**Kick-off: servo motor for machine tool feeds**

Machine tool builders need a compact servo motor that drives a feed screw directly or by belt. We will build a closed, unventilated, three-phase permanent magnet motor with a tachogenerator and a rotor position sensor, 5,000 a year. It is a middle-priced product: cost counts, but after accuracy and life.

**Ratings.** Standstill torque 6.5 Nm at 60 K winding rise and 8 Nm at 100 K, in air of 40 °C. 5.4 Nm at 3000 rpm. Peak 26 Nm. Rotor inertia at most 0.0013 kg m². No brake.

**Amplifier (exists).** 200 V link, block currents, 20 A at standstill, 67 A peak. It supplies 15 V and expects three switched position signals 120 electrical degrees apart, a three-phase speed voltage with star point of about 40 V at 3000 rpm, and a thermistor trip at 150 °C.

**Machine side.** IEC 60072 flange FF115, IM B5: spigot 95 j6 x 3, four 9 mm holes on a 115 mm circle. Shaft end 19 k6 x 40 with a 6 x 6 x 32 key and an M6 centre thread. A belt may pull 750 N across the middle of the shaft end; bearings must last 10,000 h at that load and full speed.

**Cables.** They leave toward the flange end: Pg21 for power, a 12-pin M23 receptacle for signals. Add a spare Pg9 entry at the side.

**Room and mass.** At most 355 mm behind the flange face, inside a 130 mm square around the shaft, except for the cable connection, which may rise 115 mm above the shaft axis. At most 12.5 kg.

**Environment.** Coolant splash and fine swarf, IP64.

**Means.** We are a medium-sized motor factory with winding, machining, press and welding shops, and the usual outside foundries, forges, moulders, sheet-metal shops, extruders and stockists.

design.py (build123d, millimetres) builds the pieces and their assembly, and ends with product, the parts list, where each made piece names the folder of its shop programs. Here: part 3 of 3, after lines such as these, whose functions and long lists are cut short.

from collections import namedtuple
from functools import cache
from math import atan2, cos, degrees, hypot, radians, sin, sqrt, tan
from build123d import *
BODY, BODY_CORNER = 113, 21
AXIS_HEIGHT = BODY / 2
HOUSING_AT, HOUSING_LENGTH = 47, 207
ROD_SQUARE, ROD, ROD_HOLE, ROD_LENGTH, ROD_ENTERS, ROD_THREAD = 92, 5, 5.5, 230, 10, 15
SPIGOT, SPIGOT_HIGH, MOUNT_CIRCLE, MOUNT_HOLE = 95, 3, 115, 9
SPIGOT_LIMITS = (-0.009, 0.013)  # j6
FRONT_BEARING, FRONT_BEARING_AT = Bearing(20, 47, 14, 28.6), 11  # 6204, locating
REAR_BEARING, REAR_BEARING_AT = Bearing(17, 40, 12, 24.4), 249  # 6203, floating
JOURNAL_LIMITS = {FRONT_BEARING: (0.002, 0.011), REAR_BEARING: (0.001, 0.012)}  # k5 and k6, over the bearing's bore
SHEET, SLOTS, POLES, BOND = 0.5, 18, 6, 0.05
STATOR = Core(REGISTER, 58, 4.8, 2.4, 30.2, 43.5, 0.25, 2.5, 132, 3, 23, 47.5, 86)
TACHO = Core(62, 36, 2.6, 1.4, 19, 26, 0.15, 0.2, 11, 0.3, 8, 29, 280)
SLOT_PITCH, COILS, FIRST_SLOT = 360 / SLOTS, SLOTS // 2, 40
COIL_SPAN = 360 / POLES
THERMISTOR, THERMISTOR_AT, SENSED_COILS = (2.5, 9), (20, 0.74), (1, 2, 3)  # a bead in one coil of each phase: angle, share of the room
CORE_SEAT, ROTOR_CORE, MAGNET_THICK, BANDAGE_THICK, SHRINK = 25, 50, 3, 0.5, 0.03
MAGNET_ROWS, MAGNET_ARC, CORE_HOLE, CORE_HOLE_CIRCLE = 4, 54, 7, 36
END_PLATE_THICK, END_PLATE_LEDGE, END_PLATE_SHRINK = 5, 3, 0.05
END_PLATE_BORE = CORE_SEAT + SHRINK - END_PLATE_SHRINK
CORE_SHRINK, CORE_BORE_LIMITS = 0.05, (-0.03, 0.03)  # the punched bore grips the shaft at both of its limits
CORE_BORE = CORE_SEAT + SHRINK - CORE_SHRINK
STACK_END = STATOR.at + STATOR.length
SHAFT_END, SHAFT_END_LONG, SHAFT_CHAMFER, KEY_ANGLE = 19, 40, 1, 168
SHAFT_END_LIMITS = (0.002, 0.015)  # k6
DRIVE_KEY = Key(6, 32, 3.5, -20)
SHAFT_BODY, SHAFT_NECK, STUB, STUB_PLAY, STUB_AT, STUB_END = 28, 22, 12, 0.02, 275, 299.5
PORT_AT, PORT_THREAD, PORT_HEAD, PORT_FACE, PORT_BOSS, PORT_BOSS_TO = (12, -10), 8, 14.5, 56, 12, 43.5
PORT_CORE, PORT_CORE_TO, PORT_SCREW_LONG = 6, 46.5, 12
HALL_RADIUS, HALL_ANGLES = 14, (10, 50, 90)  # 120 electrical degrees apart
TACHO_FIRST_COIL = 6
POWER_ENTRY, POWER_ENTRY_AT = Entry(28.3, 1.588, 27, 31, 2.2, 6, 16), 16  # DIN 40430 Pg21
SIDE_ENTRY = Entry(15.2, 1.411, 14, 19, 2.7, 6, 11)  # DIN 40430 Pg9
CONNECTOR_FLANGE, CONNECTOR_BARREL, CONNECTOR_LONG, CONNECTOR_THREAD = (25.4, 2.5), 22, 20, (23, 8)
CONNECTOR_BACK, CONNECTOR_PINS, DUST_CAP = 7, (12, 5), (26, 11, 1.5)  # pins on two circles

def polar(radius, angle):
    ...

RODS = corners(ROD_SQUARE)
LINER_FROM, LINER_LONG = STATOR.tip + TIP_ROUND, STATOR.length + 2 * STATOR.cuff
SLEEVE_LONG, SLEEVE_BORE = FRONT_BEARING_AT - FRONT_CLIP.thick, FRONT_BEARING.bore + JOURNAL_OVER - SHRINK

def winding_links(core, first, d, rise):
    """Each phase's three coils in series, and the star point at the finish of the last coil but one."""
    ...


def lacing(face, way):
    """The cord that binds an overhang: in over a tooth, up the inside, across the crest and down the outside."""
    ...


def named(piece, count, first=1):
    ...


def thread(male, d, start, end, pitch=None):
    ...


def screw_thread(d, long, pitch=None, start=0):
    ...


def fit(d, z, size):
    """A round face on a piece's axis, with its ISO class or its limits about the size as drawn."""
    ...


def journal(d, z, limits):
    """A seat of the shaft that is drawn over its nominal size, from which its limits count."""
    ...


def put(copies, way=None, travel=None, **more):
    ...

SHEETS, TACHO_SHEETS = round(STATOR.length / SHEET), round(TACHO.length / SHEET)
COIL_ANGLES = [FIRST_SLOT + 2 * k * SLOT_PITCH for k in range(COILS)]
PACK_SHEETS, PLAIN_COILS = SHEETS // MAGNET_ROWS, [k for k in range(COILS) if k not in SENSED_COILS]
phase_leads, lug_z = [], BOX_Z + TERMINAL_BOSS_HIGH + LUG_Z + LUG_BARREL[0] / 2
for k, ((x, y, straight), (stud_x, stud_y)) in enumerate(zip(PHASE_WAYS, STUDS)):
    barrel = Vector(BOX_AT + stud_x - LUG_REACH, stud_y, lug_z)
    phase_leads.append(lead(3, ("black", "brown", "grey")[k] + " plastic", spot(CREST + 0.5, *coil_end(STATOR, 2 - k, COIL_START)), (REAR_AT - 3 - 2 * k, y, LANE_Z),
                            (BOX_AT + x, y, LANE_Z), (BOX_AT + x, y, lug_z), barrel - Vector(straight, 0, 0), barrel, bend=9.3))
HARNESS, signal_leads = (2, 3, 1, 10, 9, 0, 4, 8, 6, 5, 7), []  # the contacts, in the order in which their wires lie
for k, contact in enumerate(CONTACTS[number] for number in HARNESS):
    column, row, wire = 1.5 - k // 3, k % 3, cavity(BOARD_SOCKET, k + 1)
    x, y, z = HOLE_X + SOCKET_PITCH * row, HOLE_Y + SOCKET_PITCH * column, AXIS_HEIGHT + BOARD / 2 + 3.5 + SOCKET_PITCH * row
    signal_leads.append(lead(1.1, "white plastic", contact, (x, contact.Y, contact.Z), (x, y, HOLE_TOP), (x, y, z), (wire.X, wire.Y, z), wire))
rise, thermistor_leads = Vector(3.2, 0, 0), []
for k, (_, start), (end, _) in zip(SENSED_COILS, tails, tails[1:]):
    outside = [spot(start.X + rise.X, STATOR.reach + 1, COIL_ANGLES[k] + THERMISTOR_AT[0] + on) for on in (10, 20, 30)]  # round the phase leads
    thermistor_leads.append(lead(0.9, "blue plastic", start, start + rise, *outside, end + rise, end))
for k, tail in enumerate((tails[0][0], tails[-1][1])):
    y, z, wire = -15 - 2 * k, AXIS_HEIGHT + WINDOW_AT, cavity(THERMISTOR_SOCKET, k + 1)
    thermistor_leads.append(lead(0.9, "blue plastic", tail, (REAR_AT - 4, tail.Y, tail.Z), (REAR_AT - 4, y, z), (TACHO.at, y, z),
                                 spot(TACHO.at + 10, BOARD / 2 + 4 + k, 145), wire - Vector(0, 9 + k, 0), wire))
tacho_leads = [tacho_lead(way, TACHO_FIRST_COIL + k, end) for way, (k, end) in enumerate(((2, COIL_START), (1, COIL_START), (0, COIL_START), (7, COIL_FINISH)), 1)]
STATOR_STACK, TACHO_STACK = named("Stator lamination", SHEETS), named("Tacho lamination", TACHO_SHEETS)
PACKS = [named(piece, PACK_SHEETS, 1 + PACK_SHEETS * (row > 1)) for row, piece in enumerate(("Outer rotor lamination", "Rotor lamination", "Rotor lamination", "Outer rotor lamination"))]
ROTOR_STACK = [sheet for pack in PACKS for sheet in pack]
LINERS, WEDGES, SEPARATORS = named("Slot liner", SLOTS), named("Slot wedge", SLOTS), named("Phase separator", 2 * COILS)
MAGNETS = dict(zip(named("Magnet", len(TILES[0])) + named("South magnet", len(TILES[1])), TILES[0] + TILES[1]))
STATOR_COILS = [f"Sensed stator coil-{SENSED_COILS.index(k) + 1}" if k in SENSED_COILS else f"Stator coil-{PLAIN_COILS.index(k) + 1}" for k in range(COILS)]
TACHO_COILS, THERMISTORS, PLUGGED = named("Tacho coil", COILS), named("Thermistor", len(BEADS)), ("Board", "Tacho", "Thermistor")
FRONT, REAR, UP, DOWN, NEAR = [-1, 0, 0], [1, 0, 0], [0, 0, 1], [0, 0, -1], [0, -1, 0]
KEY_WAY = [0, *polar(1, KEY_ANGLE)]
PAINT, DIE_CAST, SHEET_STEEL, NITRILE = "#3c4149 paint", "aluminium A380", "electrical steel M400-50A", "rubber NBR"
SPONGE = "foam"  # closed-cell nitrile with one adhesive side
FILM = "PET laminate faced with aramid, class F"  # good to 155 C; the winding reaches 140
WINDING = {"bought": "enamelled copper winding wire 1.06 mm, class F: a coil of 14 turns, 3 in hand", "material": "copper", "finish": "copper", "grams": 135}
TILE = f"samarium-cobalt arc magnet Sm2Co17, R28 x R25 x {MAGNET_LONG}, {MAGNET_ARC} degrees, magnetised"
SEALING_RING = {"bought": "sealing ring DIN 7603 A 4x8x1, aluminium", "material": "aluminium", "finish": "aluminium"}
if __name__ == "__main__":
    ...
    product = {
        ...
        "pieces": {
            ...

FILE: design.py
            "Port screw": {"bought": "slotted countersunk screw DIN 963 M8x12, with thread sealant", "material": "steel", "finish": PAINT,
                           "threads": screw_thread(PORT_THREAD, PORT_SCREW_LONG, start=(PORT_HEAD - PORT_THREAD) / 2)},
            "Rating plate": {"folder": "rating_plate", "material": "brass C260", "finish": "brass"},
            "Plate screw": {"bought": "slotted pan head tapping screw DIN 7971 ST2.2x4.5", "material": "steel", "finish": "zinc steel", "threads": screw_thread(2.2, 4.5, -0.8)},
            "Stator lamination": {"folder": "stator_lamination", "material": SHEET_STEEL},
            "Slot liner": {"folder": "slot_liner", "material": FILM, "finish": "white plastic"},
            "Slot wedge": {"folder": "slot_wedge", "material": FILM, "finish": "white plastic"},
            "Phase separator": {"folder": "phase_separator", "material": FILM, "finish": "white plastic"},
            "Stator coil": WINDING,
            "Sensed stator coil": WINDING,
            "Thermistor": {"bought": "bead of a PTC thermistor triplet DIN 44082, 150 C", "material": "epoxy", "finish": "blue plastic", "grams": 0.15},
            "Shaft": {"folder": "shaft", "material": "steel C45", "finish": "steel"},
            "Shaft sleeve": {"folder": "shaft_sleeve", "material": "steel C45", "finish": "steel"},
            "Drive key": {"bought": "parallel key DIN 6885 A 6x6x32", "material": "steel", "finish": "steel"},
            "Tacho key": {"bought": "parallel key DIN 6885 A 4x4x14", "material": "steel", "finish": "steel"},
            "Rotor lamination": {"folder": "rotor_lamination", "material": SHEET_STEEL},
            "Outer rotor lamination": {"folder": "outer_rotor_lamination", "material": SHEET_STEEL},
            "End plate": {"folder": "end_plate", "material": "aluminium 6061-T6", "finish": "aluminium"},
            "Core shim": {"bought": "shim ring DIN 988 25x35x1", "material": "steel", "finish": "steel"},
            "Core circlip": {"bought": "circlip DIN 471 25x1.2", "material": "spring steel", "finish": "blackened steel", "flexible": True},
            "Magnet": {"bought": f"{TILE} north outward", "material": "steel", "finish": "steel", "grams": 20.2},
            "South magnet": {"bought": f"{TILE} south outward", "material": "steel", "finish": "steel", "grams": 20.2},
            "Bandage": {"bought": "glass fibre banding tape 0.25 x 10 with epoxy, wound in two layers", "material": "glass fibre", "finish": "#c9b77a plastic", "grams": 23},
            # both bearings are shielded and greased for life; balls, cage and shields are drawn with the outer ring
            "Front bearing inner ring": {"bought": "BEARING 6204", "grams": 32},
            "Front bearing outer ring": {"bought": "BEARING 6204", "grams": 76},
            "Rear bearing inner ring": {"bought": "BEARING 6203", "grams": 20},
            "Rear bearing outer ring": {"bought": "BEARING 6203", "grams": 46},
            "Front circlip": {"bought": "circlip DIN 471 20x1.2", "material": "spring steel", "finish": "blackened steel", "flexible": True},
            "Rear circlip": {"bought": "circlip DIN 471 17x1", "material": "spring steel", "finish": "blackened steel", "flexible": True},
            "Bearing cap": {"folder": "bearing_cap", "material": "free-cutting steel 11SMnPb30", "finish": "zinc steel"},
            "Cap screw seal": SEALING_RING,
            "Cap screw": {"bought": "slotted cheese head screw ISO 1207 M4x25, yellow zinc", "material": "steel", "finish": "brass", "threads": screw_thread(4, 25)},
            "Shaft seal": {"bought": "lip seal G 24x32x4 NBR", "material": NITRILE, "finish": "black rubber"},

            "Wave spring": {"bought": "wave spring 39x32x0.46 for a bearing of 40, free height 5, 105 N at 2", "material": "spring steel", "finish": "blackened steel", "flexible": True},
            "Tacho carrier": {"folder": "tacho_carrier", "material": DIE_CAST, "finish": "aluminium"},
            "Tacho dowel": {"bought": "ISO2338 2.5x6"},
            "Carrier washer": {"bought": "ISO7089 M4"},
            "Carrier screw": {"bought": "ISO4762 M4x12"},
            "Tacho lamination": {"folder": "tacho_lamination", "material": SHEET_STEEL},  # the stack's slots are insulated with epoxy powder
            "Tacho coil": {"bought": "enamelled copper winding wire 0.3 mm, class F: a coil of 88 turns", "material": "copper", "finish": "copper", "grams": 5},
            "Tacho hub": {"folder": "tacho_hub", "material": "free-cutting steel 11SMnPb30", "finish": "blackened steel"},
            "Tacho magnet ring": {"bought": "samarium-cobalt ring magnet 35x28x9, 6 poles on the rim, a north pole over the flat of its bore", "material": "steel", "finish": "steel", "grams": 26},
            "Position magnet ring": {"bought": "ferrite ring magnet 34x24x4, 6 poles on the face, a north pole over the flat of its bore", "material": "ferrite", "finish": "black plastic", "grams": 9},
            "Hub washer": {"folder": "hub_washer", "material": "free-cutting steel 11SMnPb30", "finish": "blackened steel"},
            "Hub screw": {"bought": "ISO4762 M4x12"},
            "Hall board": {"folder": "hall_board", "material": "FR4", "finish": "green plastic"},
            "Hall switch": {"bought": "latching Hall switch SOT-23, for 15 V, 150 C", "material": "epoxy", "finish": "black plastic", "grams": 0.01},
            "Board screw": {"bought": "ISO4762 M3x8"},
            "Board socket": {"bought": "header Molex Pico-Lock 504050, 12 ways, keyed, 150 C", "material": "PA6", "finish": "black plastic", "grams": 0.3},
            "Board plug": {"bought": "plug Molex Pico-Lock 504051, 12 ways, keyed and latched, 150 C", "material": "PA6", "finish": "black plastic", "grams": 0.3},
            "Tacho socket": {"bought": "header Molex Pico-Lock 504050, 4 ways, keyed, 150 C", "material": "PA6", "finish": "black plastic", "grams": 0.1},
            "Tacho plug": {"bought": "plug Molex Pico-Lock 504051, 4 ways, keyed and latched, 150 C", "material": "PA6", "finish": "black plastic", "grams": 0.1},
            "Thermistor socket": {"bought": "header Molex Pico-Lock 504050, 2 ways, keyed, 150 C", "material": "PA6", "finish": "black plastic", "grams": 0.1},
            "Thermistor plug": {"bought": "plug Molex Pico-Lock 504051, 2 ways, keyed and latched, 150 C", "material": "PA6", "finish": "black plastic", "grams": 0.1},
            "Box gasket": {"folder": "box_gasket", "material": SPONGE, "finish": "black rubber"},
            "Terminal box": {"folder": "terminal_box", "material": DIE_CAST, "finish": PAINT},
            "Grommet": {"bought": "cable grommet for a hole of 15 in a wall of 6.5, bore 11.5, NBR", "material": NITRILE, "finish": "black rubber"},
            "Box toothed washer": {"bought": "toothed lock washer DIN 6798 A 4.3", "material": "spring steel", "finish": "zinc steel"},
            "Box screw": {"bought": "ISO4762 M4x10"},
            "Terminal board": {"folder": "terminal_board", "material": "bakelite", "finish": "#4a2c1a plastic"},
            "Terminal board screw": {"bought": "ISO4762 M3x8"},
            "Terminal stud": {"bought": "ISO4017 M4x16", "material": "brass", "finish": "brass"},
            "Terminal nut": {"bought": "ISO4032 M4", "material": "brass", "finish": "brass"},
            "Cable lug": {"bought": "ring cable lug DIN 46234 4-2.5", "material": "copper", "finish": "tin"},
            "Terminal washer": {"bought": "ISO7089 M4", "material": "brass", "finish": "brass"},
            "Terminal spring washer": {"bought": "DIN137 M4"},
            "Earth washer": {"bought": "ISO7089 M4"},
            "Earth spring washer": {"bought": "DIN137 M4"},
            "Earth screw": {"bought": "ISO4762 M4x20", "finish": "zinc steel"},
            "Connector gasket": {"bought": "flange gasket for an M23 receptacle, NBR", "material": NITRILE, "finish": "black rubber"},
            "Signal connector": {"bought": "M23 flange receptacle, 12 pins, 150 V 7 A", "material": "zinc", "finish": PAINT, "grams": 35,
                                 "threads": [thread(True, CONNECTOR_THREAD[0], (0, 0, CONNECTOR_LONG - CONNECTOR_THREAD[1]), (0, 0, CONNECTOR_LONG), 1)]},
            "Connector screw": {"bought": "ISO4762 M2.5x8", "finish": PAINT},
            "Connector cap": {"bought": "protective cap M23x1", "material": "PA6", "finish": PAINT,
                              "threads": [thread(False, CONNECTOR_THREAD[0], (0, 0, DUST_CAP[2] - DUST_CAP[1]), (0, 0, 0), 1)]},
            "Power plug seal": {"bought": "sealing ring Pg21 NBR", "material": NITRILE, "finish": "black rubber"},
            "Power entry plug": {"bought": "screw plug Pg21", "material": "brass", "finish": PAINT, "threads": screw_thread(POWER_ENTRY.thread, POWER_ENTRY.long, POWER_ENTRY.pitch)},
            "Side plug seal": {"bought": "sealing ring Pg9 NBR", "material": NITRILE, "finish": "black rubber"},
            "Side entry plug": {"bought": "screw plug Pg9", "material": "brass", "finish": PAINT, "threads": screw_thread(SIDE_ENTRY.thread, SIDE_ENTRY.long, SIDE_ENTRY.pitch)},
            "Lid gasket": {"folder": "lid_gasket", "material": SPONGE, "finish": "black rubber"},
            "Lid": {"folder": "lid", "material": DIE_CAST, "finish": PAINT},
            "Lid screw": {"bought": "slotted cheese head screw ISO 1207 M4x10", "material": "steel", "finish": PAINT, "threads": screw_thread(4, 10)},
        },
        "bodies": {
            "frame": ["Housing-1"],
            "rotor": ["Shaft-1", "Shaft sleeve-1", "Core shim-1", "Drive key-1", "Tacho key-1", *ROTOR_STACK, *named("End plate", 2), *MAGNETS, "Bandage-1", "Front bearing inner ring-1", "Rear bearing inner ring-1",
                      "Front circlip-1", "Rear circlip-1", "Core circlip-1", "Tacho hub-1", "Tacho magnet ring-1", "Position magnet ring-1", "Hub washer-1", "Hub screw-1"],
        },
        "joins": [
            # every screw and nut but the terminals' and the earth's is set with thread locker, which is no join here
            # the sheets' varnish bakes each stack and pack into one; the stators' epoxy cures at 130 C, so the aluminium grips them at any running heat
            *[[a, b, "glue"] for stack in (STATOR_STACK, TACHO_STACK, *PACKS) for a, b in zip(stack, stack[1:])],
            *[[sheet, "Housing-1", "glue"] for sheet in STATOR_STACK],
            *[[sheet, "Tacho carrier-1", "glue"] for sheet in TACHO_STACK],
            ["Stator dowel-1", "Housing-1", "press"],
            ["Tacho dowel-1", "Tacho carrier-1", "press"],
            # the resin sets liners, coils, wedges, separators and thermistors; of all the sheets that a piece sticks to, one is named
            *[[piece, STATOR_STACK[SHEETS // 2], "glue"] for piece in LINERS],
            *[[wire, pieces[round((angle + side) / SLOT_PITCH) % SLOTS], "glue"]
              for wire, angle in zip(STATOR_COILS, COIL_ANGLES) for side in (0, COIL_SPAN) for pieces in (LINERS, WEDGES)],
            *[[sheet, STATOR_COILS[(k + 1) % COILS], "glue"] for k, sheet in enumerate(SEPARATORS)],
            *[[sensor, STATOR_COILS[k], "glue"] for sensor, k in zip(THERMISTORS, SENSED_COILS)],
            *[[wire, TACHO_STACK[TACHO_SHEETS // 2], "glue"] for wire in TACHO_COILS],
            # end plates and sleeve are shrunk onto the shaft; the packs are warmed to 180 C and pressed home
            *[[piece, "Shaft-1", "press"] for piece in (*ROTOR_STACK, *named("End plate", 2), "Shaft sleeve-1")],
            # a tile is glued to all the sheets under it, and the middle one is named
            *[[tile, PACKS[row][PACK_SHEETS // 2], "glue"] for tile, (row, _) in MAGNETS.items()],
            *[["Bandage-1", piece, "glue"] for piece in (*MAGNETS, *named("End plate", 2))],
            # k5 and k6 journals; the keys are driven into P9 keyways, which are drawn at the keys' size
            *[[piece, "Shaft-1", "press"] for piece in ("Front bearing inner ring-1", "Rear bearing inner ring-1", "Drive key-1", "Tacho key-1")],
            ["Shaft seal-1", "Front shield-1", "press"],
            ["Tacho magnet ring-1", "Tacho hub-1", "glue"],
            ["Position magnet ring-1", "Tacho hub-1", "glue"],
            *[[f"{name} socket-1", "Hall board-1", "solder"] for name in PLUGGED],
            *[[piece, "Hall board-1", "solder"] for piece in named("Hall switch", len(HALL_ANGLES))],
            *[[f"{name} plug-1", f"{name} socket-1", "press"] for name in PLUGGED],  # contacts and two side latches hold each, and a hand frees it
        ],
        "tolerances": {
            "Shaft": {"features": [journal(SHAFT_END, DRIVE_KEY.middle, SHAFT_END_LIMITS), journal(FRONT_BEARING.bore, SLEEVE_LONG / 2, JOURNAL_LIMITS[FRONT_BEARING]),
                                   *[journal(bearing.bore, z + bearing.width / 2, JOURNAL_LIMITS[bearing]) for bearing, z in ((FRONT_BEARING, FRONT_BEARING_AT), (REAR_BEARING, REAR_BEARING_AT))],
                                   fit(CORE_SEAT + SHRINK, STATOR.at + STATOR.length / 2, "js5")]},
            **{sheet: {"features": [fit(CORE_BORE, SHEET / 2, CORE_BORE_LIMITS)]} for sheet in ("Rotor lamination", "Outer rotor lamination")},
            "End plate": {"features": [fit(END_PLATE_BORE, END_PLATE_THICK / 2, "JS7")]},
            "Shaft sleeve": {"features": [fit(SLEEVE_BORE, SLEEVE_LONG / 2, "H6")]},
            "Front shield": {"features": [fit(SPIGOT, -SPIGOT_HIGH / 2, SPIGOT_LIMITS)]},
        },
        "joints": [{"name": "shaft", "type": "hinge", "on": "frame", "moves": "rotor", "at": [0, 0, AXIS_HEIGHT], "axis": [1, 0, 0]}],
        # 42 turns a phase give 0.41 Nm/A with warm magnets; the peak is four times the standstill torque
        "drives": [{"joint": "shaft", "by": ["Stator coil-1", "Magnet-1"], "rated": 5.4, "peak": 26, "speed": 18000, "brake": False}],
        # lugs and connector pins are crimped on, and the harness's wires lie side by side, not pin for pin
        # the last two are lacing cord, which carries no current
        "cables": [*phase_leads, *winding_links(STATOR, 0, 2, 4.7), *signal_leads, *thermistor_leads, *tacho_leads, *winding_links(TACHO, TACHO_FIRST_COIL, 0.5, 0.8),
                   lacing(STATOR.at, -1), lacing(STACK_END, 1)],
        "order": [
            put("Housing-1"), put("Stator dowel-1", DOWN, 15),
            {"group": "stator", "steps": [
                put(STATOR_STACK[0]), *[put(sheet, REAR, 2) for sheet in STATOR_STACK[1:]],
                put(LINERS, REAR, LINER_LONG),
                *[put(STATOR_COILS[phase::3], in_place="wound") for phase in range(3)],
                put(WEDGES, REAR, LINER_LONG + STATOR.overhang),
                put(SEPARATORS[:COILS], FRONT, 20), put(SEPARATORS[COILS:], REAR, 20), put(THERMISTORS, REAR, 15)]},
            put("@stator", REAR, HOUSING_LENGTH),
            {"group": "front end", "steps": [put("Front shield-1"), put("Shaft seal-1", REAR, 55), put("O-ring-1", REAR, 10)]},
            *[{"group": f"pack {row}", "steps": [put(pack[0]), *[put(sheet, REAR, 2) for sheet in pack[1:]]]} for row, pack in enumerate(PACKS, 1)],
            {"group": "rotor", "steps": [
                put("Shaft-1"),
                *[put(piece, REAR, STUB_END - STATOR.at + 10) for piece in ("End plate-1", *[f"@pack {row + 1}" for row in range(MAGNET_ROWS)], "End plate-2", "Core shim-1", "Core circlip-1")],
                *[put(tile, [0, *polar(1, angle)], 10) for tile, (_, angle) in MAGNETS.items()],
                put("Bandage-1", in_place="wound"),
                put("Bearing cap-1", FRONT, 80),
                put(["Front bearing inner ring-1", "Front bearing outer ring-1"], FRONT, 70), put("Front circlip-1", FRONT, 55), put("Shaft sleeve-1", FRONT, 55),
                put(["Rear bearing inner ring-1", "Rear bearing outer ring-1"], REAR, 55), put("Rear circlip-1", REAR, 45),
                put("Tacho key-1", KEY_WAY, 10),
                put("@front end", FRONT, 100), put(named("Cap screw seal", 4), FRONT, 15), put(named("Cap screw", 4), FRONT, 35)]},
            put("@rotor", FRONT, 260),
            {"group": "rear end", "steps": [put("Rear shield-1"), put("Edge strip-1", FRONT, 15), put("O-ring-2", FRONT, 10), put(named("Tie rod", 4), FRONT, 20)]},
            put("@rear end", REAR, ROD_LENGTH),
            *[put(f"Tie rod nut-{k + 1}", path=[[-8, 0, 0], [0, y / 2, z / 2]]) for k, (y, z) in enumerate(RODS)],
            put("Wave spring-1", REAR, 60),
            {"group": "tacho stack", "steps": [
                put(TACHO_STACK[0]), *[put(sheet, REAR, 2) for sheet in TACHO_STACK[1:]], *[put(TACHO_COILS[phase::3], in_place="wound") for phase in range(3)]]},
            {"group": "tacho stator", "steps": [put("Tacho carrier-1"), put("Tacho dowel-1", DOWN, 10), put("@tacho stack", REAR, 35)]},
            put("@tacho stator", REAR, 55), put(named("Carrier washer", 3), REAR, 50), put(named("Carrier screw", 3), REAR, 60),
            {"group": "tacho rotor", "steps": [put("Tacho hub-1"), put("Tacho magnet ring-1", FRONT, 20), put("Position magnet ring-1", REAR, 10)]},
            put("@tacho rotor", REAR, 45), put("Hub washer-1", REAR, 20), put("Hub screw-1", REAR, 30),
            {"group": "board", "steps": [put("Hall board-1"), put(named("Hall switch", len(HALL_ANGLES)), FRONT, 5), put([f"{name} socket-1" for name in PLUGGED], REAR, 5)]},
            put("@board", REAR, 20), put(named("Board screw", 3), REAR, 25),
            put("Tacho plug-1", path=[[0, 0, -5], [15, 0, 0]]), put("Thermistor plug-1", path=[[0, -5, 0], [15, 0, 0]]),
            put("Box gasket-1", UP, 10), put("Terminal box-1", UP, 10), put(named("Grommet", 2), UP, 50),
            put(named("Box toothed washer", 4), UP, 45), put(named("Box screw", 4), UP, 50),
            {"group": "terminals", "steps": [put("Terminal board-1"), put(named("Terminal stud", 3), DOWN, 25), put(named("Terminal nut", 3), UP, 15)]},
            put("@terminals", UP, 40), put(named("Terminal board screw", 2), UP, 45),
            put(named("Cable lug", 3), UP, 25), put(named("Terminal washer", 3), UP, 25), put(named("Terminal spring washer", 3), UP, 25), put(named("Terminal nut", 3, 4), UP, 25),
            put("Earth washer-1", UP, 35), put("Earth spring washer-1", UP, 35), put("Earth screw-1", UP, 55),
            put("Connector gasket-1", FRONT, 10), put("Signal connector-1", FRONT, 15), put(named("Connector screw", 4), FRONT, 30),
            put("Board plug-1", path=[[0, 0, 5], [15, 0, 0]]),
            put("Power plug seal-1", FRONT, 10), put("Power entry plug-1", FRONT, 15), put("Side plug seal-1", NEAR, 10), put("Side entry plug-1", NEAR, 15),
            put("Lid gasket-1", UP, 10), put("Lid-1", UP, 10), put(named("Lid screw", 4), UP, 15),
            put("Cover gasket-1", REAR, 10), put("Rear cover-1", REAR, 10), put(named("Cover screw seal", 4), REAR, 10), put(named("Cover screw", 4), REAR, 15),
            put("Port screw-1", NEAR, 15), put("Connector cap-1", FRONT, 15),
            put("Rating plate-1", NEAR, 10), put(named("Plate screw", 2), NEAR, 10), put("Drive key-1", KEY_WAY, 10),
        ],
        "show": [{"move": {"shaft": 90}, "seconds": 0.7}, {"move": {"shaft": 180}, "seconds": 0.7},
                 {"move": {"shaft": 1080}, "seconds": 2.3}, {"move": {"shaft": 0}, "seconds": 2.3}],
        "stands": False, "mounted": ["Front shield-1"], "part_of": "machine tool feed drive",
        "spec": {"size": [361, BODY, 160], "grams": 10500, "volts": 200, "watts": 1700, "ip": 64, "mates": [["Front shield-1", "PCD 115"], ["Shaft-1", "M6"]],
                 "loads": [{"on": "Shaft-1", "newtons": 750, "way": DOWN, "at": [DRIVE_KEY.middle, 0, AXIS_HEIGHT]}, {"joint": "shaft", "newton_metres": 26}]},
    }
